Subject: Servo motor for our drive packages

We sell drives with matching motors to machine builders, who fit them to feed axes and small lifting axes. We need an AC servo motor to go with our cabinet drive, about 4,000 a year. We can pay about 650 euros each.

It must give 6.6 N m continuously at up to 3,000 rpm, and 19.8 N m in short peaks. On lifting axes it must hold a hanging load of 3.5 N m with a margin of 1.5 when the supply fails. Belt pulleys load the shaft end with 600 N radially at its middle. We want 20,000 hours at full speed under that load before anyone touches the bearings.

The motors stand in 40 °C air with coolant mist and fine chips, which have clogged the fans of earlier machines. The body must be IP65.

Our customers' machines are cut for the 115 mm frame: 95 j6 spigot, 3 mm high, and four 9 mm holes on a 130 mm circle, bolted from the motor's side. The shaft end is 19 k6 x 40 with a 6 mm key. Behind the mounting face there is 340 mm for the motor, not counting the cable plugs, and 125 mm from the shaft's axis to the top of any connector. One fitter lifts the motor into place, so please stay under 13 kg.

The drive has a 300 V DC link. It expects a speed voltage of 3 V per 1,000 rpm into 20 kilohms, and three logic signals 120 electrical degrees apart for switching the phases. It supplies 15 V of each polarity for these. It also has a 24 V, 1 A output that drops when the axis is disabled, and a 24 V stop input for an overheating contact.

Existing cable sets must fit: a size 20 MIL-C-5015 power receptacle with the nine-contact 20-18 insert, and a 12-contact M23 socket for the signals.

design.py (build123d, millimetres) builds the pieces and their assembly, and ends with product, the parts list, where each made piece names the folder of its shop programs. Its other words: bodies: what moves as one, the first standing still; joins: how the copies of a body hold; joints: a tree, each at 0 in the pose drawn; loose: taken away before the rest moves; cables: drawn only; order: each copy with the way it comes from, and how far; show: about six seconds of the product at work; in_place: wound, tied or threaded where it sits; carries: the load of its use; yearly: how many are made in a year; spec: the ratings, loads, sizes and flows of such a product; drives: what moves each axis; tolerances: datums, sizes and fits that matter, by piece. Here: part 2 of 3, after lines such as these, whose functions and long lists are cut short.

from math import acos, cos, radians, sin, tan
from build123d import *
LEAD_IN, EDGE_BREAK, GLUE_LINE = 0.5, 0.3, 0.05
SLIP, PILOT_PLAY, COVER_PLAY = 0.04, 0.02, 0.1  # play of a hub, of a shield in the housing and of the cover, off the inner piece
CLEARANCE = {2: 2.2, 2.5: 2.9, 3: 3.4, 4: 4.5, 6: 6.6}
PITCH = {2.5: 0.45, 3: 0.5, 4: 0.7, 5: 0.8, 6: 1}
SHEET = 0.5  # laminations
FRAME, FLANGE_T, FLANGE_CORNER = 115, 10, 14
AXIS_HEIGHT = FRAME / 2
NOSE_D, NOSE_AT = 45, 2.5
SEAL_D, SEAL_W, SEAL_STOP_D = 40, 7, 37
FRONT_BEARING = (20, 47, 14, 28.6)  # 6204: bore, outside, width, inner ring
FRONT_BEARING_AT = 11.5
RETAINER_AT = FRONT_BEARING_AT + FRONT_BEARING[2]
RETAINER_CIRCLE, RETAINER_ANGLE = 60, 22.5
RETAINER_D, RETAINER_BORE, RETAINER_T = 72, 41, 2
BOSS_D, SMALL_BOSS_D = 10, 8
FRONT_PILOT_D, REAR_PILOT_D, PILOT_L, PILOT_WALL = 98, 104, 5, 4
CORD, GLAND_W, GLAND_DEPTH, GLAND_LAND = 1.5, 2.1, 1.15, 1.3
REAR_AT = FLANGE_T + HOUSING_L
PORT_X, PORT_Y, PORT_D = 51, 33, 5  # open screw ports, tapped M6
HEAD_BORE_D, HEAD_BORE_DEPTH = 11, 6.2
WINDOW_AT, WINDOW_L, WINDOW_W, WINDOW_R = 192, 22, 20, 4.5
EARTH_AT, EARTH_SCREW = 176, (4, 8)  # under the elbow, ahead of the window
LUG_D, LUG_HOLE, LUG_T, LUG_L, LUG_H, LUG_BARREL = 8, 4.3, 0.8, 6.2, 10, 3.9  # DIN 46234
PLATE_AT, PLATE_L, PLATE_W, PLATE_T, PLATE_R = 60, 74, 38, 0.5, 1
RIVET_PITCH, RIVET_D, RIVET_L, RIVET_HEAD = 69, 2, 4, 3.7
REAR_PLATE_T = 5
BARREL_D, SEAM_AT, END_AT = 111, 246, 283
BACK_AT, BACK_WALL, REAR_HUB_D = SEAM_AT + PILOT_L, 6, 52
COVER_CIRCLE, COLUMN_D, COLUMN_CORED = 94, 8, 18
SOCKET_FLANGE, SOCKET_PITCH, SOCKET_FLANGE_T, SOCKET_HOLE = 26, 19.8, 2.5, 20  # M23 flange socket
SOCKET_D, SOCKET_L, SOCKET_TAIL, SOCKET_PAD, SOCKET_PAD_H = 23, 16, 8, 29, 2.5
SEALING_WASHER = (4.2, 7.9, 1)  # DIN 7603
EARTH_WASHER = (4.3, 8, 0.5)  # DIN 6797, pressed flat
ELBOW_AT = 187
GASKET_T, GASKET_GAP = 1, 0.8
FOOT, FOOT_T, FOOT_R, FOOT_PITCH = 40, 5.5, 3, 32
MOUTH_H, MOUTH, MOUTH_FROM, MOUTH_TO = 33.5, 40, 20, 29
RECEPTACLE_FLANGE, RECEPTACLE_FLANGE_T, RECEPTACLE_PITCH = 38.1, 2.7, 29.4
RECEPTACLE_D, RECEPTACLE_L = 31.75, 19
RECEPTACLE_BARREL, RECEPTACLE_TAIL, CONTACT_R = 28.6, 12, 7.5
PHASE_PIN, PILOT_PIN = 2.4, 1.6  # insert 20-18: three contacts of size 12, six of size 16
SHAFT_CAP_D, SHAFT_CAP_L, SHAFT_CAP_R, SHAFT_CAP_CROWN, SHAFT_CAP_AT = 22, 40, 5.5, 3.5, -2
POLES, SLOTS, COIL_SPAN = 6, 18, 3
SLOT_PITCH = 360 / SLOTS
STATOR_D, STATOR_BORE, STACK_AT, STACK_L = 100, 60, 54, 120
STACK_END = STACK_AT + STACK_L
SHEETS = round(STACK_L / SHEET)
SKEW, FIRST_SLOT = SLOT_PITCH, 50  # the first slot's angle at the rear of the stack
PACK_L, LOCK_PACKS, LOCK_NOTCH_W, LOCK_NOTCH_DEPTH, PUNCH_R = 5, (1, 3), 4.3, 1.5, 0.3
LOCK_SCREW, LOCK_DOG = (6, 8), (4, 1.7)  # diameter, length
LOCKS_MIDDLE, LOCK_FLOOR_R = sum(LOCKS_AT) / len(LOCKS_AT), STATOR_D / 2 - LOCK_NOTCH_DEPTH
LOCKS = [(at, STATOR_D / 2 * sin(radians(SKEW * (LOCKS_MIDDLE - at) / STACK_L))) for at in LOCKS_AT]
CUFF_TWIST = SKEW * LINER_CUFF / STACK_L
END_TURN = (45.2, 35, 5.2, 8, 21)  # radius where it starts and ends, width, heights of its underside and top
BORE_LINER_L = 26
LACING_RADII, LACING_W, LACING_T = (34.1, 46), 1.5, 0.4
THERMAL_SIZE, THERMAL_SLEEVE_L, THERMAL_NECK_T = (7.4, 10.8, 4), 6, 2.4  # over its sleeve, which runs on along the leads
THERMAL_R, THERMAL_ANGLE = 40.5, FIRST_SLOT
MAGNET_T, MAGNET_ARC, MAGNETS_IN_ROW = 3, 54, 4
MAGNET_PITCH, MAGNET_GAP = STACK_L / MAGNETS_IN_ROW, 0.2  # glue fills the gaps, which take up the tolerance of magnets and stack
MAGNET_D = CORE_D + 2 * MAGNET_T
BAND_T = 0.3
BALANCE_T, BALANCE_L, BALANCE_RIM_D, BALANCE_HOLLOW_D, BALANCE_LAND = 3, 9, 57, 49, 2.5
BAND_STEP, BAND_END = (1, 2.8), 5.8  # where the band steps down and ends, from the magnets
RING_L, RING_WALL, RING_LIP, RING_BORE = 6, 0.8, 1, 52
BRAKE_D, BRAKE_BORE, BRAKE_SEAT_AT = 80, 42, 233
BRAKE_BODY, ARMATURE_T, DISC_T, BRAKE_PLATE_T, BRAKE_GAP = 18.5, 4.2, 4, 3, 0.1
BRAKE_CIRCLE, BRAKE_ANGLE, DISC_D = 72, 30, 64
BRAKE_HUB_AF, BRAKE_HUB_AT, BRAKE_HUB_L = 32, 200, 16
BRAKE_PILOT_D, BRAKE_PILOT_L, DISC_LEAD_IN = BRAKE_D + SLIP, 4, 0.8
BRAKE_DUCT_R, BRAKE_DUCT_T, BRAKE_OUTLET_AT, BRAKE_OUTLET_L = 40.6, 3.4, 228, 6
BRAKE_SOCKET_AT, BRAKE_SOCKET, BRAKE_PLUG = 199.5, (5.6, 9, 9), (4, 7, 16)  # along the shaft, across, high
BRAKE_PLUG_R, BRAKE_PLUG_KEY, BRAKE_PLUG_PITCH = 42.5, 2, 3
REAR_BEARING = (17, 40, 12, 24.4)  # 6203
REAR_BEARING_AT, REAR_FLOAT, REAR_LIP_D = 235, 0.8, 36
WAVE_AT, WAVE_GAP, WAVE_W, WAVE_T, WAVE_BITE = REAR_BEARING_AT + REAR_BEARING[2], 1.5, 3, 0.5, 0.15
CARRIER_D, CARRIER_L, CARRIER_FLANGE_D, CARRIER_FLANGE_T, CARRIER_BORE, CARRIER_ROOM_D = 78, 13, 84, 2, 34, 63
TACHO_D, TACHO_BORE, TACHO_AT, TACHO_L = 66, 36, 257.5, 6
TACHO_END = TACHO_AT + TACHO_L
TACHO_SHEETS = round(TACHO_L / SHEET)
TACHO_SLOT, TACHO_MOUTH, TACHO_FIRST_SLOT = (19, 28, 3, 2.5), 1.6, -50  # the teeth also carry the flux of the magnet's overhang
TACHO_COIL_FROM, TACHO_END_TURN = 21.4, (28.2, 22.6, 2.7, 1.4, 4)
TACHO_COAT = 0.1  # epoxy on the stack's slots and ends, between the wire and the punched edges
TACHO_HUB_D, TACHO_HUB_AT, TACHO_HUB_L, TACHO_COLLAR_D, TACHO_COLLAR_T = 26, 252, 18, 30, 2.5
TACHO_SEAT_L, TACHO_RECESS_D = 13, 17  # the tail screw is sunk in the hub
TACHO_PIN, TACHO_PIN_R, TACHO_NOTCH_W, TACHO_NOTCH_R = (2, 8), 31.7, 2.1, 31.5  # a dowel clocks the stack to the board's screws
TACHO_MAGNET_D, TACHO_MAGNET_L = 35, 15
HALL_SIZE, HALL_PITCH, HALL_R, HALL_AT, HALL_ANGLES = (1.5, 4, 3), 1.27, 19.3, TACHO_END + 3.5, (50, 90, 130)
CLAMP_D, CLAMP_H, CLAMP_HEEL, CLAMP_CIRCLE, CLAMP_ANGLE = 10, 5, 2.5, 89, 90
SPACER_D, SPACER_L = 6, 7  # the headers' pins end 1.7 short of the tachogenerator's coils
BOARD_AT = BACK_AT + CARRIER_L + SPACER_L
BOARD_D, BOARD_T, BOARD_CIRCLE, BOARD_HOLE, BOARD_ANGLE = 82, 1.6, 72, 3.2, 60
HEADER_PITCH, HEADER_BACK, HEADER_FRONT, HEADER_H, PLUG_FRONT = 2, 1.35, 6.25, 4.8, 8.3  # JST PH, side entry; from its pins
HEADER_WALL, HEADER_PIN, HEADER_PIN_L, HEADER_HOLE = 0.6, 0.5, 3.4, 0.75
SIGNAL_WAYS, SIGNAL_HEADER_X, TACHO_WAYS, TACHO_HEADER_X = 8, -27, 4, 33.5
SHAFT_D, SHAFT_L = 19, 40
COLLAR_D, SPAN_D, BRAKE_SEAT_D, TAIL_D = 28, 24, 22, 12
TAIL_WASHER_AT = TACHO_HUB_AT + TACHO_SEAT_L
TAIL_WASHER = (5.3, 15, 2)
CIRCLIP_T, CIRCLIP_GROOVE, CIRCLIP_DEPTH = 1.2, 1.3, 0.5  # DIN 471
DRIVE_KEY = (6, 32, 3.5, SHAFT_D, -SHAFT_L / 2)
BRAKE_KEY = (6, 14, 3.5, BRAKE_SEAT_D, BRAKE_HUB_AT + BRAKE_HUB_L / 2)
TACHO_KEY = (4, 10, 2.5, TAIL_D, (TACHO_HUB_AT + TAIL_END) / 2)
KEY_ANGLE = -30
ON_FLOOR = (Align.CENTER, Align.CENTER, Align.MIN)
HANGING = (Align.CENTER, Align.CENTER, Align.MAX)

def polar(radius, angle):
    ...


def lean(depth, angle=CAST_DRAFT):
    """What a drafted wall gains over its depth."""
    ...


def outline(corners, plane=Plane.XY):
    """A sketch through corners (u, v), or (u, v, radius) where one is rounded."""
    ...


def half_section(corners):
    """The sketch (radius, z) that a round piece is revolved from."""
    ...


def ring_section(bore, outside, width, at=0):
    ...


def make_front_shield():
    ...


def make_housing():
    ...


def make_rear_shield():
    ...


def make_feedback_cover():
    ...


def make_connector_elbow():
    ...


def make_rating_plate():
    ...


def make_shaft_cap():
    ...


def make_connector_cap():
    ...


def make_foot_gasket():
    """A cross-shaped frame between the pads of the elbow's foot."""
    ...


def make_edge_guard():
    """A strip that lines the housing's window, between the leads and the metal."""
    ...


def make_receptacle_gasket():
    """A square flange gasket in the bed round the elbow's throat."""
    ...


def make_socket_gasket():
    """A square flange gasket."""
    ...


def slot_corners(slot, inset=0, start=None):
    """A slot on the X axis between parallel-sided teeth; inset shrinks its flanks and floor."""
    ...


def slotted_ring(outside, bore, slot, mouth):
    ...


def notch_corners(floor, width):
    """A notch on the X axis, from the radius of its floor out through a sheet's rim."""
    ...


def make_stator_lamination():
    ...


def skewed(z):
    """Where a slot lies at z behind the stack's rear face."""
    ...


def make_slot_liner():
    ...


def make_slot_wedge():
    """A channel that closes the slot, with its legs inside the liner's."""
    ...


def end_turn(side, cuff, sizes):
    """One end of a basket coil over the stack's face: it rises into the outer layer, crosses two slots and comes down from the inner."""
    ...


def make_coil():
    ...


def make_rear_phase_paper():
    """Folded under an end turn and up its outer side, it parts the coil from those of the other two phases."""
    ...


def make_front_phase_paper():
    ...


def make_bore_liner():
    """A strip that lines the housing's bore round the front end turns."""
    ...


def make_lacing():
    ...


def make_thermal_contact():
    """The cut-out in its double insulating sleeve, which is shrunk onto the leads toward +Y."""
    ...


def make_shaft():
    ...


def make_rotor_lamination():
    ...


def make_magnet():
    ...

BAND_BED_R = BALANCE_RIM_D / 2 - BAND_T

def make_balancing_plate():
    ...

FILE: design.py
def make_band():
    edge = [(MAGNET_D / 2, BAND_STEP[0]), (BAND_BED_R, BAND_STEP[1]), (BAND_BED_R, BAND_END)]
    inside = [(r, -z) for r, z in edge[::-1]] + [(r, STACK_L + z) for r, z in edge]
    with BuildPart() as band:
        revolve(half_section(inside + [(r + BAND_T, z) for r, z in inside[::-1]]), Axis.Z)
    return band.part


RING_D = BALANCE_RIM_D + 2 * RING_WALL
RING_BORE_PROFILE = [(BALANCE_RIM_D / 2 + EDGE_BREAK, -RING_L), (BALANCE_RIM_D / 2, 2 * EDGE_BREAK - RING_L), (BALANCE_RIM_D / 2, 0),
                     (RING_BORE / 2, 0), (RING_BORE / 2, RING_LIP)]


def make_band_ring():
    with BuildPart() as ring:
        revolve(half_section([*RING_BORE_PROFILE, (RING_D / 2, RING_LIP), (RING_D / 2, -RING_L)]), Axis.Z)
    return ring.part


def make_bearing_retainer():
    with BuildPart() as retainer:
        with BuildSketch():
            Circle(RETAINER_D / 2)
            Circle(RETAINER_BORE / 2, mode=Mode.SUBTRACT)
            with PolarLocations(RETAINER_CIRCLE / 2, 4, RETAINER_ANGLE):
                Circle(CLEARANCE[4] / 2, mode=Mode.SUBTRACT)
        extrude(amount=RETAINER_T)
    return retainer.part


def hub_bore_profile(diameter, length):
    r = diameter / 2
    return [(r + LEAD_IN, length), (r, length - LEAD_IN), (r, LEAD_IN), (r + LEAD_IN, 0)]


def keyway_top(key):
    """From the axis to the floor of a hub's keyway."""
    width, _, depth, seat, _ = key
    return seat / 2 - depth + width + 0.3


def make_brake_hub():
    flat, corner = BRAKE_HUB_AF / 2 - LEAD_IN, BRAKE_HUB_AF / 2 + 3
    bevel = lean(corner - flat, 30)
    with BuildPart() as hub:
        with BuildSketch():
            RegularPolygon(BRAKE_HUB_AF / 2, 6, major_radius=False)
        extrude(amount=BRAKE_HUB_L)
        revolve(half_section([*hub_bore_profile(BRAKE_SEAT_D, BRAKE_HUB_L), (flat, 0), (corner, bevel),
                              (corner, BRAKE_HUB_L - bevel), (flat, BRAKE_HUB_L)]), Axis.Z, mode=Mode.INTERSECT)
        Box(keyway_top(BRAKE_KEY), BRAKE_KEY[0], BRAKE_HUB_L, align=(Align.MIN, Align.CENTER, Align.MIN), mode=Mode.SUBTRACT)
    return hub.part


# ---------------------------------------------------------------- Brake

def make_brake():
    """The fixed part, from its mounting face: coil body, armature, and the cover plate on three spacers."""
    armature = BRAKE_BODY + BRAKE_GAP
    plate = armature + ARMATURE_T + DISC_T + 2 * BRAKE_GAP
    with BuildPart() as brake:
        revolve(ring_section(BRAKE_BORE, BRAKE_D, BRAKE_BODY), Axis.Z)
        for z, thickness in ((armature, ARMATURE_T), (plate, BRAKE_PLATE_T)):
            with BuildSketch(Plane.XY.offset(z)):
                Circle(BRAKE_D / 2)
                Circle(BRAKE_BORE / 2, mode=Mode.SUBTRACT)
                with PolarLocations(BRAKE_D / 2, 3, -BRAKE_ANGLE):
                    SlotCenterToCenter(BRAKE_D - BRAKE_CIRCLE, SMALL_BOSS_D, mode=Mode.SUBTRACT)
            extrude(amount=thickness)
        with Locations((0, 0, BRAKE_BODY)), PolarLocations(BRAKE_CIRCLE / 2, 3, BRAKE_ANGLE):
            Cylinder(SPACER_D / 2, plate - BRAKE_BODY, align=ON_FLOOR)
        with PolarLocations(BRAKE_CIRCLE / 2, 3, -BRAKE_ANGLE):
            Hole(CLEARANCE[4] / 2)
        # The coil's leads run in a duct, past armature and disc, to a keyed socket that stands under the housing's window
        socket = Plane((0, 0, BRAKE_SEAT_AT - BRAKE_SOCKET_AT), x_dir=(0, 0, -1), z_dir=(0, -1, 0))
        duct, to_outlet = BRAKE_OUTLET_AT - BRAKE_SOCKET_AT, (Align.MAX, Align.CENTER, Align.MIN)
        with Locations(socket.offset(BRAKE_DUCT_R)):
            Box(*BRAKE_SOCKET, align=ON_FLOOR)
            with Locations((duct, 0)):
                Box(duct, BRAKE_SOCKET[1], BRAKE_DUCT_T, align=to_outlet)
            with Locations((duct, 0, -BRAKE_DUCT_T)):
                Box(BRAKE_OUTLET_L, BRAKE_SOCKET[1], BRAKE_DUCT_T, align=to_outlet)
        with Locations(socket.offset(BRAKE_PLUG_R)):
            add(make_brake_plug(), mode=Mode.SUBTRACT)
    return brake.part


def make_brake_plug():
    with BuildPart() as plug:
        Box(*BRAKE_PLUG, align=ON_FLOOR)
        chamfer(plug.edges().group_by(Axis.Z)[0], LEAD_IN)
        Box(BRAKE_SOCKET[0] / 2, BRAKE_PLUG_KEY, BRAKE_PLUG[2], align=(Align.MAX, Align.CENTER, Align.MIN))
    return plug.part


def make_brake_disc():
    with BuildPart() as disc:
        with BuildSketch():
            Circle(DISC_D / 2)
            RegularPolygon(BRAKE_HUB_AF / 2 + 0.05, 6, major_radius=False, mode=Mode.SUBTRACT)
        extrude(amount=DISC_T)
        chamfer(disc.edges().group_by(Axis.Z)[0].filter_by(GeomType.LINE), DISC_LEAD_IN)
    return disc.part


# ---------------------------------------------------------------- Feedback

CARRIER_NOSE, CARRIER_SEAT = WAVE_AT + WAVE_GAP - BACK_AT, TACHO_AT - BACK_AT
CARRIER_NOSE_R, CARRIER_PIN_Z = (REAR_BEARING[1] - SLIP) / 2, CARRIER_SEAT + TACHO_L / 2
CARRIER_NOSE_PROFILE = [(CARRIER_NOSE_R - EDGE_BREAK, CARRIER_NOSE), (CARRIER_NOSE_R, CARRIER_NOSE + EDGE_BREAK), (CARRIER_NOSE_R, 0)]
CARRIER_RIM_PROFILE = [(CARRIER_D / 2 - LEAD_IN, CARRIER_L), (CARRIER_D / 2, CARRIER_L - LEAD_IN), (CARRIER_D / 2, CARRIER_FLANGE_T),
                       (CARRIER_FLANGE_D / 2, CARRIER_FLANGE_T), (CARRIER_FLANGE_D / 2, 0)]
CARRIER_BORE_PROFILE = [(TACHO_D / 2 + LEAD_IN, CARRIER_L), (TACHO_D / 2, CARRIER_L - LEAD_IN), (TACHO_D / 2, CARRIER_SEAT),
                        (CARRIER_ROOM_D / 2, CARRIER_SEAT), (CARRIER_ROOM_D / 2, CARRIER_FLANGE_T),
                        (CARRIER_BORE / 2, CARRIER_FLANGE_T), (CARRIER_BORE / 2, CARRIER_NOSE)]


def make_tacho_carrier():
    with BuildPart() as carrier:
        revolve(half_section(CARRIER_NOSE_PROFILE + CARRIER_RIM_PROFILE[::-1] + CARRIER_BORE_PROFILE), Axis.Z)
        with PolarLocations(BOARD_CIRCLE / 2, 3, BOARD_ANGLE):
            Hole(3 / 2)
        with Locations(Plane.YZ), Locations((0, CARRIER_PIN_Z)):
            Cylinder(TACHO_PIN[0] / 2, CARRIER_D, align=ON_FLOOR, mode=Mode.SUBTRACT)
    return carrier.part


def make_tacho_lamination():
    with BuildPart() as sheet:
        with BuildSketch():
            add(slotted_ring(TACHO_D - 2 * GLUE_LINE, TACHO_BORE, TACHO_SLOT, TACHO_MOUTH))
            add(outline(notch_corners(TACHO_NOTCH_R, TACHO_NOTCH_W)), rotation=-TACHO_FIRST_SLOT, mode=Mode.SUBTRACT)
        extrude(amount=SHEET)
    return sheet.part


def make_tacho_coil():
    side, cuff = outline(slot_corners(TACHO_SLOT, TACHO_COAT, TACHO_COIL_FROM)), 0.3
    with BuildPart() as coil:
        for angle in (0, COIL_SPAN * SLOT_PITCH):
            extrude(Pos(0, 0, cuff) * Rot(0, 0, angle) * side, amount=-(TACHO_L / 2 + cuff))
        add(end_turn(side, cuff, TACHO_END_TURN))
        mirror(about=Plane.XY.offset(-TACHO_L / 2))
    return coil.part


TACHO_HUB_PROFILE = [(TACHO_HUB_D / 2 - LEAD_IN, TACHO_HUB_L), (TACHO_HUB_D / 2 - GLUE_LINE, TACHO_HUB_L - LEAD_IN),
                     (TACHO_HUB_D / 2 - GLUE_LINE, TACHO_COLLAR_T), (TACHO_COLLAR_D / 2, TACHO_COLLAR_T), (TACHO_COLLAR_D / 2, 0)]
TACHO_HUB_BORE_PROFILE = [*hub_bore_profile(TACHO_RECESS_D, TACHO_HUB_L)[:2], (TACHO_RECESS_D / 2, TACHO_SEAT_L),
                          *hub_bore_profile(TAIL_D, TACHO_SEAT_L)]


def make_tacho_hub():
    with BuildPart() as hub:
        revolve(half_section(TACHO_HUB_PROFILE + TACHO_HUB_BORE_PROFILE[::-1]), Axis.Z)
        Box(keyway_top(TACHO_KEY), TACHO_KEY[0], TACHO_HUB_L, align=(Align.MIN, Align.CENTER, Align.MIN), mode=Mode.SUBTRACT)
    return hub.part


def make_hall_sensor():
    """A flat TO-92 case; its three leads reach the board."""
    with BuildPart() as sensor:
        Box(*HALL_SIZE)
        with GridLocations(0, HALL_PITCH, 1, 3):
            Box(0.4, 0.4, BOARD_AT - HALL_AT, align=ON_FLOOR)
    return sensor.part


def make_feedback_board():
    """A closed disc, which keeps the leads away from all that turns."""
    with BuildPart() as board:
        with BuildSketch():
            Circle(BOARD_D / 2)
            with PolarLocations(BOARD_CIRCLE / 2, 3, BOARD_ANGLE):
                Circle(BOARD_HOLE / 2, mode=Mode.SUBTRACT)
            for x, ways in ((SIGNAL_HEADER_X, SIGNAL_WAYS), (TACHO_HEADER_X, TACHO_WAYS)):
                with Locations((x, 0)), GridLocations(0, HEADER_PITCH, 1, ways):
                    Circle(HEADER_HOLE / 2, mode=Mode.SUBTRACT)
        extrude(amount=BOARD_T)
    return board.part


def make_header(ways):
    """A shrouded side-entry header that opens toward +X, with the slot for its plug's key."""
    width, from_pins = (ways + 1) * HEADER_PITCH, (Align.MIN, Align.CENTER, Align.MIN)
    with BuildPart() as header:
        with Locations((-HEADER_BACK, 0, 0)):
            Box(HEADER_BACK + HEADER_FRONT, width, HEADER_H, align=from_pins)
        with Locations((HEADER_BACK, 0, HEADER_WALL)):
            Box(HEADER_FRONT, width - 2 * HEADER_WALL, HEADER_H - 2 * HEADER_WALL, align=from_pins, mode=Mode.SUBTRACT)
            Box(HEADER_FRONT, HEADER_PITCH, HEADER_H, align=from_pins, mode=Mode.SUBTRACT)
        with GridLocations(0, HEADER_PITCH, 1, ways):
            Box(HEADER_PIN, HEADER_PIN, HEADER_PIN_L, align=HANGING)
    return header.part


def make_plug(ways):
    width, from_pins = (ways + 1) * HEADER_PITCH, (Align.MIN, Align.CENTER, Align.MIN)
    with BuildPart() as plug, Locations((HEADER_BACK, 0, HEADER_WALL)):
        Box(PLUG_FRONT - HEADER_BACK, width - 2 * HEADER_WALL, HEADER_H - 2 * HEADER_WALL, align=from_pins)
        Box(PLUG_FRONT - HEADER_BACK, HEADER_PITCH, HEADER_H - HEADER_WALL, align=from_pins)
    return plug.part


# ---------------------------------------------------------------- Connectors and standard parts

PHASE_CONTACTS = [(side * CONTACT_R, 0) for side in (-1, 0, 1)]
PILOT_CONTACTS = {use: polar(CONTACT_R, angle) for use, angle in (
    ("thermal out", 45), ("spare", 90), ("earth", 135), ("brake minus", 225), ("brake plus", 270), ("thermal in", 315))}
SIGNAL_CONTACTS = [*(polar(6, 20 + 40 * k) for k in range(9)), *(polar(2.4, 120 * k) for k in range(3))]


def round_connector(flange, thickness, pitch, screw, shell, length, neck, tail, contacts):
    """A flanged round connector: keyed shell with pins toward +Z, wire barrels toward -Z. contacts: the places of each size of pin."""
    depth, cup = 0.7 * length, 3
    with BuildPart() as connector:
        with BuildSketch():
            RectangleRounded(flange, flange, FOOT_R)
            with GridLocations(pitch, pitch, 2, 2):
                Circle(CLEARANCE[screw] / 2, mode=Mode.SUBTRACT)
        extrude(amount=thickness)
        Cylinder(shell / 2, thickness + length, align=ON_FLOOR)
        chamfer(connector.edges().sort_by(Axis.Z)[-1], LEAD_IN)
        Cylinder(neck / 2, tail - cup, align=HANGING)
        with Locations((0, 0, thickness + length - depth)):
            Cylinder(0.41 * shell, depth, align=ON_FLOOR, mode=Mode.SUBTRACT)
            with Locations((0, 0.41 * shell)):
                Box(2, 2, depth - 1, align=ON_FLOOR)
        for pin, places in contacts.items():
            with Locations(places):
                Cylinder(pin / 2, thickness + length - 0.4 * depth, align=ON_FLOOR)
                Cylinder(0.85 * pin, tail, align=HANGING)
    return connector.part


def make_power_receptacle():
    return round_connector(RECEPTACLE_FLANGE, RECEPTACLE_FLANGE_T, RECEPTACLE_PITCH, 3, RECEPTACLE_D, RECEPTACLE_L, RECEPTACLE_BARREL,
                           RECEPTACLE_TAIL, {PHASE_PIN: PHASE_CONTACTS, PILOT_PIN: list(PILOT_CONTACTS.values())})


def make_feedback_socket():
    return round_connector(SOCKET_FLANGE, SOCKET_FLANGE_T, SOCKET_PITCH, 2.5, SOCKET_D, SOCKET_L, SOCKET_HOLE - 0.2,
                           SOCKET_TAIL, {1: SIGNAL_CONTACTS})


def make_earth_lug():
    """A ring terminal whose barrel is bent upright."""
    with BuildPart() as lug:
        with BuildSketch():
            Circle(LUG_D / 2)
            Rectangle(LUG_L, LUG_BARREL - LUG_T / 2, align=(Align.MIN, Align.CENTER))
            Circle(LUG_HOLE / 2, mode=Mode.SUBTRACT)
        extrude(amount=LUG_T)
        with Locations((LUG_L, 0, LUG_H)):
            Box(LUG_T, LUG_BARREL - LUG_T / 2, LUG_H, align=HANGING)
            Cylinder(LUG_BARREL / 2, LUG_H / 2, align=HANGING)
    return lug.part


def make_shaft_seal():
    """DIN 3760 lip seal, open toward z = 0, with its garter spring."""
    r, lip = SEAL_D / 2, FRONT_BEARING[0] / 2 - 0.2
    with BuildPart() as seal:
        revolve(half_section([(r - 2.4, 0), (r, 0), (r, SEAL_W - LEAD_IN), (r - LEAD_IN, SEAL_W), (lip + 1.2, SEAL_W), (lip, 2.2),
                              (lip + 1, 1), (lip + 3.4, 1), (lip + 2.4, 3), (lip + 2.8, SEAL_W - 2), (r - 2.4, SEAL_W - 2)]), Axis.Z)
        with Locations((0, 0, 2.6)):
            Torus(lip + 3.3, 1)
    return seal.part


def make_wave_washer():
    """Three waves, drawn with their crests a little into the bearing and the carrier."""
    rise, r = (WAVE_GAP - WAVE_T) / 2 + WAVE_BITE, REAR_BEARING[1] / 2 - LEAD_IN
    with BuildPart() as washer:
        for start in range(0, 360, 60):
            loft([Rot(0, 0, a) * ring_section(2 * (r - WAVE_W), 2 * r, WAVE_T, (WAVE_GAP - WAVE_T) / 2 + rise * cos(radians(3 * a)))
                  for a in range(start, start + 61, 10)])
    return washer.part


def make_ring(bore, outside, width):
    """Washers, spacers and ring magnets."""
    with BuildPart() as ring:
        revolve(ring_section(bore, outside, width), Axis.Z)
    return ring.part


def make_toothed_washer(bore, outside, thickness):
    with BuildPart() as washer:
        add(make_ring(bore, outside, thickness))
        with PolarLocations(outside / 2, 8):
            Hole(outside / 12)
    return washer.part


def make_inner_ring(bearing):
    bore, _, width, parting = bearing
    return make_ring(bore, parting, width)


def make_outer_ring(bearing):
    _, outside, width, parting = bearing
    with BuildPart() as ring:
        revolve(ring_section(parting + 0.6, outside, width), Axis.Z)
        chamfer(ring.edges().filter_by(GeomType.CIRCLE).group_by(SortBy.RADIUS)[-1], EDGE_BREAK)
    return ring.part


def make_timing_clamp():
    """A synchro clamp: its screw pulls between the heel, on the shield, and the lip, on the carrier's flange."""
    with BuildPart() as clamp:
        revolve(ring_section(BOARD_HOLE, CLAMP_D, CLAMP_H), Axis.Z)
        with Locations((CLAMP_D / 2 - CLAMP_HEEL, 0, 0)):
            Box(CLAMP_D, CLAMP_D, CARRIER_FLANGE_T, align=(Align.MAX, Align.CENTER, Align.MIN), mode=Mode.SUBTRACT)
    return clamp.part


def make_o_ring(pilot):
    with BuildPart() as ring:
        Torus((pilot - CORD) / 2, CORD / 2)
    return ring.part


def make_circlip(shaft):
    r = shaft / 2 - CIRCLIP_DEPTH
    with BuildPart() as clip:
        with BuildSketch():
            with Locations((-0.5, 0)):
                Circle(r + 2.1)
            with Locations((r + 1.7, 2.8), (r + 1.7, -2.8)):
                Circle(2)
                Circle(1, mode=Mode.SUBTRACT)
            Circle(r, mode=Mode.SUBTRACT)
            Rectangle(shaft, 1.4, align=(Align.MIN, Align.CENTER), mode=Mode.SUBTRACT)
        extrude(amount=CIRCLIP_T)
    return clip.part


def make_key(key):
    """A square key along Z that stands on x = 0."""
    with BuildPart() as part:
        with BuildSketch(Plane.YZ):
            SlotOverall(key[1], key[0], rotation=90)
        extrude(amount=key[0])
    return part.part


def make_cap_screw(size, length):
    """ISO 4762."""
    head, socket = {2.5: (4.5, 2), 3: (5.5, 2.5), 4: (7, 3), 5: (8.5, 4), 6: (10, 5)}[size]
    with BuildPart() as screw:
        Cylinder(head / 2, size, align=ON_FLOOR)
        chamfer(screw.edges().sort_by(Axis.Z)[-1], size / 10)
        Cylinder(size / 2, length, align=HANGING)
        with BuildSketch(Plane.XY.offset(size)):
            RegularPolygon(socket / 2, 6, major_radius=False)
        extrude(amount=-0.55 * size, mode=Mode.SUBTRACT)
    return screw.part


def make_button_screw(size, length):
    """ISO 7380."""
    head, height, socket = {3: (5.7, 1.65, 2), 4: (7.6, 2.2, 2.5), 5: (9.5, 2.75, 3)}[size]
    with BuildPart() as screw:
        Cylinder(head / 2, height, align=ON_FLOOR)
        fillet(screw.edges().sort_by(Axis.Z)[-1], 0.85 * height)
        Cylinder(size / 2, length, align=HANGING)
        with BuildSketch(Plane.XY.offset(height)):
            RegularPolygon(socket / 2, 6, major_radius=False)
        extrude(amount=-0.6 * height, mode=Mode.SUBTRACT)
    return screw.part


def make_lock_screw():
    """ISO 4028, with a short dog point."""
    (size, length), (dog, dog_length) = LOCK_SCREW, LOCK_DOG
    with BuildPart() as screw:
        Cylinder(size / 2, length - dog_length, align=HANGING)
        chamfer(screw.edges().sort_by(Axis.Z)[0], LEAD_IN)
        Cylinder(dog / 2, length, align=HANGING)
        chamfer(screw.edges().sort_by(Axis.Z)[0], EDGE_BREAK)
        with BuildSketch():
            RegularPolygon(size / 4, 6, major_radius=False)
        extrude(amount=-size / 3, mode=Mode.SUBTRACT)
    return screw.part


def make_dowel(diameter, length):
    """ISO 2338."""
    with BuildPart() as dowel:
        Cylinder(diameter / 2, length, align=ON_FLOOR)
        chamfer(dowel.edges().filter_by(GeomType.CIRCLE), diameter / 10)
    return dowel.part


def make_drive_rivet():
    with BuildPart() as rivet:
        Cylinder(RIVET_HEAD / 2, 1.4, align=ON_FLOOR)
        fillet(rivet.edges().sort_by(Axis.Z)[-1], 1.3)
        Cylinder(RIVET_D / 2, RIVET_L, align=HANGING)
    return rivet.part


# ---------------------------------------------------------------- Places: the shaft lies along +X, its drive end toward -X

FORWARD = Rot(180, 0, 0)
ELBOW = Pos(ELBOW_AT, 0, FRAME)
EARTH_LUG = Pos(EARTH_AT, 0, FRAME) * Rot(0, 0, -90)
MOUTH_FACE = ELBOW * Pos(MOUTH_TO, 0, MOUTH_H) * Location(Plane.YZ)
RATING_FACE = Pos(PLATE_AT, -FRAME / 2, AXIS_HEIGHT) * Rot(90, 0, 0)
SQUEEZED = Pos(0, 0, (GASKET_GAP - GASKET_T) / 2)
SOCKET_AT = END_AT + SOCKET_PAD_H + GASKET_GAP
GLAND_MIDDLE = GLAND_LAND + GLAND_W / 2
DISC_AT = BRAKE_SEAT_AT - BRAKE_BODY - ARMATURE_T - DISC_T - 2 * BRAKE_GAP
PHASES, COILS = 3, SLOTS // 2


def on_axis(at=0, angle=0, radius=0):
    """The place at a distance behind the flange face; angle 0 points to +Y and 90 upward."""
    return Pos(at, 0, AXIS_HEIGHT) * Location(Plane.YZ) * Rot(0, 0, angle) * Pos(radius, 0, 0)


def on_circle(at, circle, count, angle):
    return [on_axis(at, angle + k * 360 / count, circle / 2) for k in range(count)]


def on_corners(face, width, height):
    return [face * Pos(x * width / 2, y * height / 2, 0) for x in (1, -1) for y in (1, -1)]


def in_keyway(key):
    return on_axis(key[4], KEY_ANGLE, key[3] / 2 - key[2])


THERMAL_SEAT = on_axis(STACK_END + END_TURN[4], THERMAL_ANGLE, THERMAL_R)
BRAKE_PLUG_SEAT = Pos(BRAKE_SOCKET_AT, 0, AXIS_HEIGHT + BRAKE_PLUG_R)


# ---------------------------------------------------------------- Leads

POWER_LEAD_D, PILOT_LEAD_D, SIGNAL_LEAD_D = 2.4, 1.4, 0.9  # 1.5, 0.5 and 0.14 mm2
LINK_D, LINK_PITCH, LINK_FOOT_R = 1.8, 2.4, LACING_RADII[1]
COIL_TAIL, LINK_RISE = 4, 10  # degrees from a coil's head to its tail, and on into the lane
WINDING_END = STACK_END + END_TURN[4]
LEAD_LANE_R = 49.3  # between end turns and housing
PHASE_LEAD_AT, PHASE_LEAD_PITCH, THERMAL_LEAD_Y, THERMAL_LEAD_PITCH = 185, 2.8, 7.2, 1.8  # in the window
# Bows in the elbow: how far ahead of its middle, and the heights over the housing where the way back starts and ends
PHASE_BOW, PILOT_BOW = (11.5, 17, 4), (6, 16, 9)
PLUG_AT = BOARD_AT + BOARD_T + HEADER_H / 2
LOOP_PITCH, SERVICE_LOOP = 1.4, (-10.5, 21, 23)  # the innermost lead's two sides and its height


def spot(at, angle, radius):
    return on_axis(at, angle, radius).position


def lead(d, colour, *corners):
    """A lead through its corners, each bent to a little over three diameters."""
    corners = [Vector(c) for c in corners]
    ways = [(b - a).normalized() for a, b in zip(corners, corners[1:])]
    points = [(corners[0], ways[0])]
    for corner, before, after in zip(corners[1:], ways, ways[1:]):
        reach = 3.3 * d * tan(acos(min(before.dot(after), 1)) / 2)
        points += [(corner - before * reach, before), (corner + after * reach, after)]
    points.append((corners[-1], ways[-1]))
    return {"d": d, "finish": f"{colour} plastic", "through": [["frame", [round(v, 2) for v in p], [round(v, 3) for v in w]] for p, w in points]}


def contact_tail(contact):
    return (MOUTH_FACE * Pos(*contact, -RECEPTACLE_TAIL)).position


def from_receptacle(contact, bow, knee, heel, down_at, y):
    """From a crimp contact forward by a bow and back to the window: the slack lets the contact be clicked in outside the elbow."""
    tail = contact_tail(contact)
    return [tail, (ELBOW_AT - bow, y, tail.Z), (ELBOW_AT - bow, y, FRAME + knee), (down_at, y, FRAME + heel)]


def power_leads():
    leads, outside = [], END_TURN[0] + END_TURN[2] / 2 - 1
    for contact, colour, side in zip(PHASE_CONTACTS, ("grey", "brown", "black"), (-1, 0, 1)):
        y = side * PHASE_LEAD_PITCH
        lane = [(PHASE_LEAD_AT, y, AXIS_HEIGHT + LEAD_LANE_R), spot(PHASE_LEAD_AT, 90 - 25 * side, LEAD_LANE_R)] if side else []
        leads.append(lead(POWER_LEAD_D, colour, *from_receptacle(contact, *PHASE_BOW, PHASE_LEAD_AT, y), *lane,
                          spot(PHASE_LEAD_AT, 90 - 2 * SLOT_PITCH * side, outside)))
    tail, barrel = contact_tail(PILOT_CONTACTS["earth"]), (EARTH_LUG * Pos(LUG_L, 0, LUG_H)).position
    leads.append(lead(POWER_LEAD_D, "green", tail, (barrel.X, barrel.Y, tail.Z), barrel))
    for use, colour, side in (("brake plus", "red", 1), ("brake minus", "blue", -1)):
        end = (BRAKE_PLUG_SEAT * Pos(0, side * BRAKE_PLUG_PITCH / 2, BRAKE_PLUG[2])).position
        leads.append(lead(PILOT_LEAD_D, colour, *from_receptacle(PILOT_CONTACTS[use], *PILOT_BOW, end.X, end.Y), end))
    for use, side in (("thermal in", -1), ("thermal out", 1)):
        across = side * THERMAL_LEAD_PITCH / 2
        y, end = THERMAL_LEAD_Y + across, (THERMAL_SEAT * Pos(across, THERMAL_SIZE[1] / 2 + THERMAL_SLEEVE_L, THERMAL_SIZE[2] / 2)).position
        leads.append(lead(PILOT_LEAD_D, "white", *from_receptacle(PILOT_CONTACTS[use], *PILOT_BOW, end.X, y),
                          (end.X, y, end.Z + lean(end.Y - y, 90 - THERMAL_ANGLE)), end))
    return leads


def coil_links():
    """Sleeved wire round the rear end turns: each phase runs on through every third coil, and the last three tails meet in the star."""
    links, heads = [], [FIRST_SLOT + k * 360 / COILS for k in range(COILS)]
    tails = [head + COIL_TAIL for head in heads]
    for k, (start, end) in enumerate(zip(tails, heads[PHASES:] + tails[1 - PHASES:])):
        at, run = WINDING_END - LINK_PITCH * (1 + k % PHASES), end - start - 2 * LINK_RISE
        steps = round(run / LINK_RISE)
        lane = [spot(at, start + LINK_RISE + run * step / steps, LEAD_LANE_R) for step in range(steps + 1)]
        links.append(lead(LINK_D, "yellow", spot(at, start, LINK_FOOT_R), *lane, spot(at, end, LINK_FOOT_R)))
    return links


def signal_leads():
    """Two flat loops of four leads over the board, long enough to reach the plug with the cover drawn off."""
    leads, colours = [], iter(("green", "white", "grey", "brown", "yellow", "blue", "black", "red"))
    near, far, high = SERVICE_LOOP
    for side in (1, -1):
        for k, (y, z) in enumerate(sorted(SIGNAL_CONTACTS[:4], key=lambda contact: -contact[1])):
            way, nest = (k + 0.5) * HEADER_PITCH, k * LOOP_PITCH
            corners = [(PLUG_AT, SIGNAL_HEADER_X + PLUG_FRONT, way), (PLUG_AT, near - nest, way), (PLUG_AT, near - nest, high + nest),
                       (PLUG_AT, far + nest, high + nest), (PLUG_AT, far + nest, SIGNAL_WAYS * HEADER_PITCH / 2 - way),
                       (PLUG_AT, y, z), (SOCKET_AT - SOCKET_TAIL, y, z)]
            leads.append(lead(SIGNAL_LEAD_D, next(colours), *[(at, u, AXIS_HEIGHT + side * v) for at, u, v in corners]))
    return leads

def tacho_leads():
    leads, under, beyond = [], TACHO_END + sum(TACHO_END_TURN[3:]) / 2, BOARD_D / 2 + 5
    for k, (angle, radius, colour) in enumerate(((-22, 26.8, "black"), (-6, 28.7, "brown"), (10, 27.4, "blue"), (28, 29.2, "grey"))):
        way = AXIS_HEIGHT + (k - (TACHO_WAYS - 1) / 2) * HEADER_PITCH
        leads.append(lead(SIGNAL_LEAD_D, colour, (PLUG_AT, TACHO_HEADER_X + PLUG_FRONT, way), (PLUG_AT, beyond, way), (under, beyond, way),
                          (under, BOARD_D / 2 - 1, way), spot(under, angle, radius)))
    return leads


if __name__ == "__main__":
    stator_sheet, rotor_sheet, tacho_sheet = make_stator_lamination(), make_rotor_lamination(), make_tacho_lamination()
    liner, wedge, coil, lacing, tacho_coil = make_slot_liner(), make_slot_wedge(), make_coil(), make_lacing(), make_tacho_coil()
    magnet, balancing_plate, band_ring = make_magnet(), make_balancing_plate(), make_band_ring()
    hall_sensor, clamp, rivet, rear_o_ring = make_hall_sensor(), make_timing_clamp(), make_drive_rivet(), make_o_ring(REAR_PILOT_D)
    spacer, sealing_washer = make_ring(BOARD_HOLE, SPACER_D, SPACER_L), make_ring(*SEALING_WASHER)
    shield_screw, brake_screw, cover_screw = make_cap_screw(6, 20), make_cap_screw(4, 25), make_cap_screw(4, 40)
    short_screw, board_screw, socket_screw = make_cap_screw(3, 10), make_cap_screw(3, 16), make_cap_screw(2.5, 8)
    retainer_screw, receptacle_screw = make_button_screw(4, 16), make_button_screw(3, 8)
    lock_screw, front_paper, rear_paper = make_lock_screw(), make_front_phase_paper(), make_rear_phase_paper()
    foot_seats = on_corners(ELBOW * Pos(0, 0, FOOT_T), FOOT_PITCH, FOOT_PITCH)
    mouth_seats = on_corners(MOUTH_FACE * Pos(0, 0, RECEPTACLE_FLANGE_T), RECEPTACLE_PITCH, RECEPTACLE_PITCH)

    assembly = Compound(children=[
        on_axis() * make_housing(),  # Housing-1
        on_axis() * make_front_shield(),  # Front shield-1
        on_axis() * make_rear_shield(),  # Rear shield-1
        on_axis() * make_feedback_cover(),  # Feedback cover-1
        *[place * shield_screw for face in (on_axis(HEAD_BORE_DEPTH) * FORWARD, on_axis(REAR_AT + REAR_PLATE_T))
          for place in on_corners(face, 2 * PORT_X, 2 * PORT_Y)],  # Shield screw
        *[place * sealing_washer for place in on_circle(END_AT, COVER_CIRCLE, 4, 45)],  # Sealing washer
        *[place * cover_screw for place in on_circle(END_AT + SEALING_WASHER[2], COVER_CIRCLE, 4, 45)],  # Cover screw
        on_axis(FLANGE_T + GLAND_MIDDLE) * make_o_ring(FRONT_PILOT_D),  # Front O-ring-1
        *[on_axis(at) * rear_o_ring for at in (REAR_AT - GLAND_MIDDLE, SEAM_AT + GLAND_MIDDLE)],  # Rear O-ring
        on_axis(NOSE_AT) * make_shaft_seal(),  # Shaft seal-1
        RATING_FACE * make_rating_plate(),  # Rating plate-1
        *[RATING_FACE * Pos(side * RIVET_PITCH / 2, 0, PLATE_T) * rivet for side in (-1, 1)],  # Drive rivet

        *[on_axis(STACK_END - SHEET / 2, FIRST_SLOT + 180 * (k * SHEET // PACK_L - LOCK_PACKS[0]))
          * skewed((k + 0.5) * SHEET - STACK_L) * stator_sheet for k in range(SHEETS)],  # Stator lamination
        *[RATING_FACE * Pos(at - PLATE_AT, height, LOCK_FLOOR_R + LOCK_SCREW[1] - FRAME / 2) * lock_screw for at, height in LOCKS],  # Lock screw
        *[place * liner for place in on_circle(STACK_END, 0, SLOTS, FIRST_SLOT)],  # Slot liner
        *[place * wedge for place in on_circle(STACK_END, 0, SLOTS, FIRST_SLOT)],  # Slot wedge
        *[place * coil for place in on_circle(STACK_END, 0, COILS, FIRST_SLOT)],  # Stator coil
        *[place * front_paper for place in on_circle(STACK_AT, 0, COILS, FIRST_SLOT - SKEW - CUFF_TWIST)],  # Front phase paper
        *[place * rear_paper for place in on_circle(STACK_END, 0, COILS, FIRST_SLOT + CUFF_TWIST)],  # Rear phase paper
        on_axis(STACK_AT - BORE_LINER_L - LEAD_IN) * make_bore_liner(),  # Bore liner-1
        on_axis(STACK_AT, FIRST_SLOT - SKEW) * FORWARD * lacing,  # Lacing-1
        on_axis(STACK_END, FIRST_SLOT) * lacing,  # Lacing-2
        THERMAL_SEAT * make_thermal_contact(),  # Thermal contact-1

        on_axis(0, KEY_ANGLE) * make_shaft(),  # Shaft-1
        *[on_axis(STACK_AT + k * SHEET, KEY_ANGLE) * rotor_sheet for k in range(SHEETS)],  # Rotor lamination
        *[place * magnet for k in range(MAGNETS_IN_ROW)
          for place in on_circle(STACK_AT + MAGNET_GAP / 2 + k * MAGNET_PITCH, 0, POLES, KEY_ANGLE + 180 / POLES)],  # Rotor magnet
        on_axis(STACK_AT) * FORWARD * balancing_plate,  # Balancing plate-1
        on_axis(STACK_END) * balancing_plate,  # Balancing plate-2
        on_axis(STACK_AT) * make_band(),  # Band-1
        on_axis(STACK_AT - BALANCE_L) * FORWARD * band_ring,  # Band ring-1
        on_axis(STACK_END + BALANCE_L) * band_ring,  # Band ring-2
        in_keyway(DRIVE_KEY) * make_key(DRIVE_KEY),  # Drive key-1

        on_axis(FRONT_BEARING_AT) * make_inner_ring(FRONT_BEARING),  # Front bearing inner ring-1
        on_axis(FRONT_BEARING_AT) * make_outer_ring(FRONT_BEARING),  # Front bearing outer ring-1
        on_axis(FRONT_BEARING_AT - CIRCLIP_T) * make_circlip(FRONT_BEARING[0]),  # Bearing circlip-1
        on_axis(RETAINER_AT) * make_bearing_retainer(),  # Bearing retainer-1
        *[place * retainer_screw for place in on_circle(RETAINER_AT + RETAINER_T, RETAINER_CIRCLE, 4, RETAINER_ANGLE)],  # Retainer screw
        on_axis(REAR_BEARING_AT) * make_inner_ring(REAR_BEARING),  # Rear bearing inner ring-1
        on_axis(REAR_BEARING_AT) * make_outer_ring(REAR_BEARING),  # Rear bearing outer ring-1
        on_axis(WAVE_AT) * make_wave_washer(),  # Wave washer-1

        on_axis(BRAKE_SEAT_AT) * FORWARD * make_brake(),  # Brake-1
        on_axis(DISC_AT, KEY_ANGLE) * make_brake_disc(),  # Brake disc-1
        *[place * FORWARD * brake_screw for place in on_circle(BRAKE_SEAT_AT - BRAKE_BODY, BRAKE_CIRCLE, 3, BRAKE_ANGLE)],  # Brake screw
        BRAKE_PLUG_SEAT * make_brake_plug(),  # Brake plug-1
        on_axis(BRAKE_HUB_AT, KEY_ANGLE) * make_brake_hub(),  # Brake hub-1
        in_keyway(BRAKE_KEY) * make_key(BRAKE_KEY),  # Brake key-1
        on_axis(BRAKE_HUB_AT + BRAKE_HUB_L) * make_circlip(BRAKE_SEAT_D),  # Hub circlip-1

        on_axis(BACK_AT) * make_tacho_carrier(),  # Tacho carrier-1
        on_axis(BACK_AT + CARRIER_PIN_Z, 0, TACHO_PIN_R) * Rot(0, 90, 0) * make_dowel(*TACHO_PIN),  # Tacho dowel-1
        *[place * clamp for place in on_circle(BACK_AT, CLAMP_CIRCLE, 3, CLAMP_ANGLE)],  # Timing clamp
        *[place * short_screw for place in on_circle(BACK_AT + CLAMP_H, CLAMP_CIRCLE, 3, CLAMP_ANGLE)],  # Clamp screw
        *[on_axis(TACHO_AT + k * SHEET, TACHO_FIRST_SLOT) * tacho_sheet for k in range(TACHO_SHEETS)],  # Tacho lamination
        *[place * tacho_coil for place in on_circle(TACHO_END, 0, COILS, TACHO_FIRST_SLOT)],  # Tacho coil
        on_axis(TACHO_HUB_AT, KEY_ANGLE) * make_tacho_hub(),  # Tacho hub-1
        on_axis(TACHO_HUB_AT + TACHO_COLLAR_T) * make_ring(TACHO_HUB_D, TACHO_MAGNET_D, TACHO_MAGNET_L),  # Tacho magnet-1
        in_keyway(TACHO_KEY) * make_key(TACHO_KEY),  # Tacho key-1
        on_axis(TAIL_WASHER_AT) * make_ring(*TAIL_WASHER),  # Tail washer-1
        on_axis(TAIL_WASHER_AT + TAIL_WASHER[2]) * make_button_screw(5, 12),  # Tail screw-1
        *[on_axis(HALL_AT, angle, HALL_R) * hall_sensor for angle in HALL_ANGLES],  # Hall sensor
        on_axis(BOARD_AT) * make_feedback_board(),  # Feedback board-1
        *[place * spacer for place in on_circle(BOARD_AT - SPACER_L, BOARD_CIRCLE, 3, BOARD_ANGLE)],  # Board spacer
        *[place * board_screw for place in on_circle(BOARD_AT + BOARD_T, BOARD_CIRCLE, 3, BOARD_ANGLE)],  # Board screw
        on_axis(BOARD_AT + BOARD_T, 0, SIGNAL_HEADER_X) * make_header(SIGNAL_WAYS),  # Signal header-1
        on_axis(BOARD_AT + BOARD_T, 0, SIGNAL_HEADER_X) * make_plug(SIGNAL_WAYS),  # Signal plug-1
        on_axis(BOARD_AT + BOARD_T, 0, TACHO_HEADER_X) * make_header(TACHO_WAYS),  # Tacho header-1
        on_axis(BOARD_AT + BOARD_T, 0, TACHO_HEADER_X) * make_plug(TACHO_WAYS),  # Tacho plug-1
        on_axis(SOCKET_AT - GASKET_GAP) * SQUEEZED * make_socket_gasket(),  # Socket gasket-1
        on_axis(SOCKET_AT) * make_feedback_socket(),  # Feedback socket-1
        *[place * socket_screw for place in on_corners(on_axis(SOCKET_AT + SOCKET_FLANGE_T), SOCKET_PITCH, SOCKET_PITCH)],  # Socket screw

        EARTH_LUG * make_earth_lug(),  # Earth lug-1
        EARTH_LUG * Pos(0, 0, LUG_T) * make_toothed_washer(*EARTH_WASHER),  # Earth washer-1
        EARTH_LUG * Pos(0, 0, LUG_T + EARTH_WASHER[2]) * make_button_screw(*EARTH_SCREW),  # Earth screw-1
        Pos(WINDOW_AT, 0, FRAME) * make_edge_guard(),  # Edge guard-1
        ELBOW * SQUEEZED * make_foot_gasket(),  # Foot gasket-1
        ELBOW * make_connector_elbow(),  # Connector elbow-1
        *[place * short_screw for place in foot_seats],  # Foot screw
        MOUTH_FACE * Pos(0, 0, -GASKET_GAP) * SQUEEZED * make_receptacle_gasket(),  # Receptacle gasket-1
        MOUTH_FACE * make_power_receptacle(),  # Power receptacle-1
        *[place * receptacle_screw for place in mouth_seats],  # Receptacle screw

        on_axis(SHAFT_CAP_AT, KEY_ANGLE) * FORWARD * make_shaft_cap(),  # Shaft cap-1
        MOUTH_FACE * Pos(0, 0, RECEPTACLE_FLANGE_T) * make_connector_cap(),  # Connector cap-1
    ])


def copies(piece, last, first=1):
    return [f"{piece}-{k}" for k in range(first, last + 1)]


def put(names, way, travel):
    return {"put": [names] if isinstance(names, str) else names, "from": way, "travel": travel}


def made(folder, material, finish, **more):
    return {"folder": folder, "material": material, "finish": finish, **more}


def on_skin(diameter, at):
    return [0, -diameter / 2, at]


def limits(nominal, band, at, drawn_over=0, **more):
    """A diameter's ISO limits, counted from the size at which it is drawn."""
    return {"at": on_skin(nominal + drawn_over, at), "size": [round(limit - drawn_over, 3) for limit in band], **more}


def bought(name, material, finish, grams, **more):
    return {"bought": name, "material": material, "finish": finish, "grams": grams, **more}


FRONT, REAR, ABOVE, SIDE, KEY_SIDE = [-1, 0, 0], [1, 0, 0], [0, 0, 1], [0, -1, 0], [0, *polar(1, KEY_ANGLE)]
PAINT = "#3a3b40 paint"
STATOR_SHEETS, ROTOR_SHEETS = copies("Stator lamination", SHEETS), copies("Rotor lamination", SHEETS)
TACHO_STACK, MAGNETS = copies("Tacho lamination", TACHO_SHEETS), copies("Rotor magnet", POLES * MAGNETS_IN_ROW)
ALONG_SKEW = {"lead": 360 / SKEW * STACK_L, "at": [STACK_AT, 0, AXIS_HEIGHT]}
FRONT_SEAT_AT, REAR_SEAT_AT = FRONT_BEARING_AT + FRONT_BEARING[2] / 2, REAR_BEARING_AT + REAR_BEARING[2] / 2
FRONT_LAND_AT, REAR_LAND_AT = FLANGE_T + PILOT_L - 2 * LEAD_IN, REAR_AT - PILOT_L + 2 * LEAD_IN
BRAKE_UNIT = "spring-applied holding brake 6.5 Nm, 24 V DC 15 W, 80 x 30, with two-way socket"

product = {
    "name": "AC servo motor, 115 mm frame, 6.6 Nm",
    "yearly": 4000,
    "pieces": {
        "Housing": made("housing", "aluminium 6063-T6", PAINT),
        "Front shield": made("front_shield", "aluminium A356", "aluminium"),  # its rim is painted like the housing
        "Rear shield": made("rear_shield", "aluminium A356", PAINT),
        "Feedback cover": made("feedback_cover", "aluminium A380", PAINT),
        "Connector elbow": made("connector_elbow", "aluminium A380", PAINT),
        "Rating plate": made("rating_plate", "aluminium 5052-H32", "#f0f0e2 paint"),
        "Shaft cap": made("shaft_cap", "TPE", "#e3222b plastic"),
        "Connector cap": made("connector_cap", "TPE", "#f7ee1e plastic"),
        "Foot gasket": made("foot_gasket", "rubber NBR", "black rubber"),
        "Receptacle gasket": made("receptacle_gasket", "rubber NBR", "black rubber"),
        "Socket gasket": made("socket_gasket", "rubber NBR", "black rubber"),
        "Stator lamination": made("stator_lamination", "electrical steel M400-50A", "steel"),
        "Rotor lamination": made("rotor_lamination", "electrical steel M400-50A", "steel"),
        "Tacho lamination": made("tacho_lamination", "electrical steel M400-50A", "steel"),
        "Shaft": made("shaft", "steel C45", "steel"),
        "Balancing plate": made("balancing_plate", "brass C360", "brass"),
        "Band ring": made("band_ring", "stainless steel 303", "stainless steel"),
        "Bearing retainer": made("bearing_retainer", "steel DC01", "zinc steel"),
        "Brake hub": made("brake_hub", "steel C45", "blackened steel"),
        "Tacho hub": made("tacho_hub", "free-cutting steel 11SMnPb30", "blackened steel"),
        "Tacho carrier": made("tacho_carrier", "aluminium 6061-T6", "aluminium"),
        "Feedback board": made("feedback_board", "FR4", "green plastic"),

        # Coils are wound from bought wire and drawn as solid bundles
        "Stator coil": bought("enamelled copper wire 2 x 0.9, class F, motor winding of 27 turns", "copper", "copper", 120),
        "Slot liner": bought("aramid slot liner 0.25 x 127, creased", "aramid paper", "#efe8d0 plastic", 0.9, flexible=True),
        "Slot wedge": bought("glass laminate slot wedge, channel 5 x 3.5 x 127", "glass laminate", "#b7a257 plastic", 1.6, flexible=True),
        "Front phase paper": bought("aramid phase paper 0.25, folded, left hand", "aramid paper", "#efe8d0 plastic", 0.15, flexible=True),
        "Rear phase paper": bought("aramid phase paper 0.25, folded, right hand", "aramid paper", "#efe8d0 plastic", 0.15, flexible=True),
        "Bore liner": bought("aramid insulating strip 0.25 x 26", "aramid paper", "#efe8d0 plastic", 2, flexible=True),
        "Edge guard": bought("aramid insulating strip 0.5 x 7.5", "aramid paper", "#efe8d0 plastic", 0.3, flexible=True),
        "Lacing": bought("polyester lacing cord, flat 1.5", "fabric", "white plastic", 1),
        "Thermal contact": bought("bimetal thermal cut-out, opens at 145 C, 500 V 2.5 A, in a double aramid sleeve for reinforced insulation, 4 kV",
                                  "aramid paper", "white plastic", 2),
        "Rotor magnet": bought("Sm2Co17 arc magnet R29 x R26 x 29.8, 54 degrees", "samarium cobalt", "nickel", 19),
        "Band": bought("glass-epoxy banding tape, wound to 0.3", "glass fibre", "#c9b873 plastic", 13),
        "Tacho coil": bought("enamelled copper wire 0.2, tachogenerator winding of 76 turns", "copper", "copper", 1.6),
        "Tacho magnet": bought("bonded SmCo ring magnet 35 x 26 x 15, six poles, 0.45 T", "samarium cobalt", "dark grey plastic", 35),
        "Hall sensor": bought("bipolar Hall switch SS41, 4.5 to 24 V", "epoxy", "black plastic", 0.1),
        "Brake": bought(BRAKE_UNIT, "steel", "zinc steel", 690),
        "Brake disc": bought(BRAKE_UNIT, "friction lining", "dark grey plastic", 25),
        "Brake plug": bought("keyed two-way crimp plug, pitch 3, 5 A, 150 C", "PPS-GF40", "black plastic", 0.6),
        "Power receptacle": bought("power receptacle CA3102E20-18P, 500 V, crimp contacts: three of 41 A, six of 22 A", "aluminium", PAINT, 45),
        "Feedback socket": bought("M23 flange socket, 12 contacts, 160 V 7 A", "brass", "nickel", 40),
        "Signal header": bought("header JST S8B-PH-K-S", "PA6", "white plastic", 0.6),
        "Signal plug": bought("plug JST PHR-8", "PA6", "white plastic", 0.4),
        "Tacho header": bought("header JST S4B-PH-K-S", "PA6", "white plastic", 0.3),
        "Tacho plug": bought("plug JST PHR-4", "PA6", "white plastic", 0.2),
        "Earth lug": bought("ring terminal DIN 46234 4-2.5", "copper", "tin", 1),
        # Both bearings are shielded and greased for life; balls, cage and shields are drawn with the outer ring
        "Front bearing inner ring": {"bought": "BEARING 6204"},
        "Front bearing outer ring": {"bought": "BEARING 6204"},
        "Rear bearing inner ring": {"bought": "BEARING 6203"},
        "Rear bearing outer ring": {"bought": "BEARING 6203"},
        "Wave washer": bought("wave washer 39 x 33 x 0.5 for a 6203, free height 3, 85 N", "spring steel", "blackened steel", 1.3, flexible=True),
        "Bearing circlip": bought("circlip DIN 471 20 x 1.2", "spring steel", "blackened steel", 1.3, flexible=True),
        "Hub circlip": bought("circlip DIN 471 22 x 1.2", "spring steel", "blackened steel", 1.5, flexible=True),
        "Shaft seal": bought("radial shaft seal DIN 3760 A 20 x 40 x 7 FKM", "rubber FKM", "#5e463c plastic", 9),
        "Front O-ring": {"bought": "ORING 95x1.5"},
        "Rear O-ring": {"bought": "ORING 101x1.5"},
        "Drive key": bought("parallel key DIN 6885 A 6 x 6 x 32", "steel", "steel", 9),
        "Brake key": bought("parallel key DIN 6885 A 6 x 6 x 14", "steel", "steel", 3.6),
        "Tacho key": bought("parallel key DIN 6885 A 4 x 4 x 10", "steel", "steel", 1.2),
        "Timing clamp": bought("synchro clamp 10 x 5 for M3", "stainless steel", "stainless steel", 2.4),
        "Board spacer": bought("spacer sleeve 6 x 3.2 x 7", "brass", "nickel", 1.2),
        "Tacho dowel": {"bought": "ISO2338 2x8"},
        "Tail washer": bought("heavy washer DIN 7349 M5", "steel", "zinc steel", 2.4),
        "Sealing washer": bought("sealing washer DIN 7603 A 4 x 8 x 1", "aluminium", "aluminium", 0.1),
        "Earth washer": bought("toothed lock washer DIN 6797 A 4.3", "spring steel", "zinc steel", 0.1),
        "Drive rivet": bought("round head grooved pin ISO 8746 2 x 4", "steel", "blackened steel", 0.2),
        # All screws but the earth screw go in with thread locker, which also seals the open threads of retainer and lock screws
        "Shield screw": {"bought": "ISO4762 M6x20", "finish": "blackened steel"},  # 5 N m, which the open ports bear
        "Cover screw": {"bought": "ISO4762 M4x40", "finish": "blackened steel"},
        "Foot screw": {"bought": "ISO4762 M3x10", "finish": "blackened steel"},
        "Receptacle screw": {"bought": "ISO7380 M3x8", "finish": "blackened steel"},
        "Lock screw": bought("dog-point set screw ISO 4028 M6 x 8", "steel", "blackened steel", 1, threads=[
            {"male": True, "d": LOCK_SCREW[0], "pitch": PITCH[LOCK_SCREW[0]], "from": [0, 0, 0], "to": [0, 0, LOCK_DOG[1] - LOCK_SCREW[1]]}]),
        "Socket screw": {"bought": "ISO4762 M2.5x8"},
        "Retainer screw": {"bought": "ISO7380 M4x16"},
        "Brake screw": {"bought": "ISO4762 M4x25"},
        "Earth screw": {"bought": "ISO7380 M4x8"},
        "Clamp screw": {"bought": "ISO4762 M3x10"},
        "Board screw": {"bought": "ISO4762 M3x16"},
        "Tail screw": {"bought": "ISO7380 M5x12"},
    },
    "bodies": {
        "frame": ["Housing-1"],
        "rotor": ["Shaft-1", *ROTOR_SHEETS, *MAGNETS, *copies("Balancing plate", 2), "Band-1", *copies("Band ring", 2), "Drive key-1",
                  "Front bearing inner ring-1", "Rear bearing inner ring-1", "Bearing circlip-1", "Brake hub-1", "Brake key-1",
                  "Brake disc-1", "Hub circlip-1", "Tacho hub-1", "Tacho magnet-1", "Tacho key-1", "Tail washer-1", "Tail screw-1"],
        "shaft cap": ["Shaft cap-1"],
        "connector cap": ["Connector cap-1"],
    },
    "joints": [
        {"name": "shaft", "type": "hinge", "on": "frame", "moves": "rotor", "at": [0, 0, AXIS_HEIGHT], "axis": REAR},
        {"name": "shaft cap", "type": "slide", "on": "rotor", "moves": "shaft cap", "at": [-SHAFT_L / 2, 0, AXIS_HEIGHT], "axis": FRONT,
         "range": [0, 70], "loose": True},
        {"name": "connector cap", "type": "slide", "on": "frame", "moves": "connector cap", "at": list(MOUTH_FACE.position), "axis": REAR,
         "range": [0, 45], "loose": True},
    ],
    # 81 turns a phase at 0.7 T give 0.7 N m per ampere: 9.5 A continuous, 28 A peak, 220 V at 3000 rpm
    "drives": [{"joint": "shaft", "by": ["Stator coil-1", "Rotor magnet-1"], "rated": 6.6, "peak": 19.8, "speed": 18000, "brake": True}],
    "joins": [
        *[[a, b, "weld"] for a, b in zip(STATOR_SHEETS, STATOR_SHEETS[1:])],  # laser seams in the six notches
        *[[sheet, "Housing-1", "press"] for sheet in STATOR_SHEETS],  # shrunk in
        *[[name, STATOR_SHEETS[SHEETS // 2], "glue"] for name in copies("Slot liner", SLOTS)],  # resin, to every sheet
        *[[f"Stator coil-{k + 1}", f"{piece}-{(2 * k + side) % SLOTS + 1}", "glue"]
          for k in range(COILS) for side in (0, COIL_SPAN) for piece in ("Slot liner", "Slot wedge")],
        *[[name, "Stator coil-1", "tie"] for name in copies("Lacing", 2)],  # round all nine coils
        *[[f"{end} phase paper-{k + 1}", f"Stator coil-{k + 1}", "glue"] for end in ("Front", "Rear") for k in range(COILS)],
        ["Thermal contact-1", f"Stator coil-{COILS}", "glue"],
        *[[name, "Housing-1", "glue"] for name in ("Edge guard-1", "Bore liner-1")],
        *[[name, "Shaft-1", "press"] for name in (*copies("Balancing plate", 2), "Brake hub-1")],
        *[[sheet, "Shaft-1", "glue"] for sheet in ROTOR_SHEETS],  # retaining compound fills the play of bore and key nose
        # Each magnet is glued to all sixty sheets under it
        *[[name, ROTOR_SHEETS[round((k // POLES + 0.5) * MAGNET_PITCH / SHEET)], "glue"] for k, name in enumerate(MAGNETS)],
        *[["Band-1", name, "glue"] for name in (*MAGNETS, *copies("Balancing plate", 2), *copies("Band ring", 2))],  # cured with the rings on
        *[[f"Band ring-{k}", f"Balancing plate-{k}", "press"] for k in (1, 2)],
        # The key in its P9 keyway, the seal's rubber jacket and the grooved rivets are drawn without their oversize
        *[[name, "Shaft-1", "press"] for name in ("Front bearing inner ring-1", "Rear bearing inner ring-1", "Drive key-1")],
        ["Shaft seal-1", "Front shield-1", "press"],
        *[[name, "Housing-1", "press"] for name in copies("Drive rivet", 2)],
        ["Tacho dowel-1", "Tacho carrier-1", "press"],  # m6 in H7
        *[[sheet, "Tacho carrier-1", "glue"] for sheet in TACHO_STACK],
        *[[a, b, "glue"] for a, b in zip(TACHO_STACK, TACHO_STACK[1:])],  # bonding varnish; the stack is then coated, and wound
        *[[name, TACHO_STACK[-1], "glue"] for name in copies("Tacho coil", COILS)],  # resin, to every sheet
        ["Tacho magnet-1", "Tacho hub-1", "glue"],
        *[[name, "Feedback board-1", "solder"] for name in (*copies("Hall sensor", 3), "Signal header-1", "Tacho header-1")],
        # The plugs hold by their contacts and friction lock, and pull out by hand
        ["Signal plug-1", "Signal header-1", "press"],
        ["Tacho plug-1", "Tacho header-1", "press"],
        ["Brake plug-1", "Brake-1", "press"],
    ],
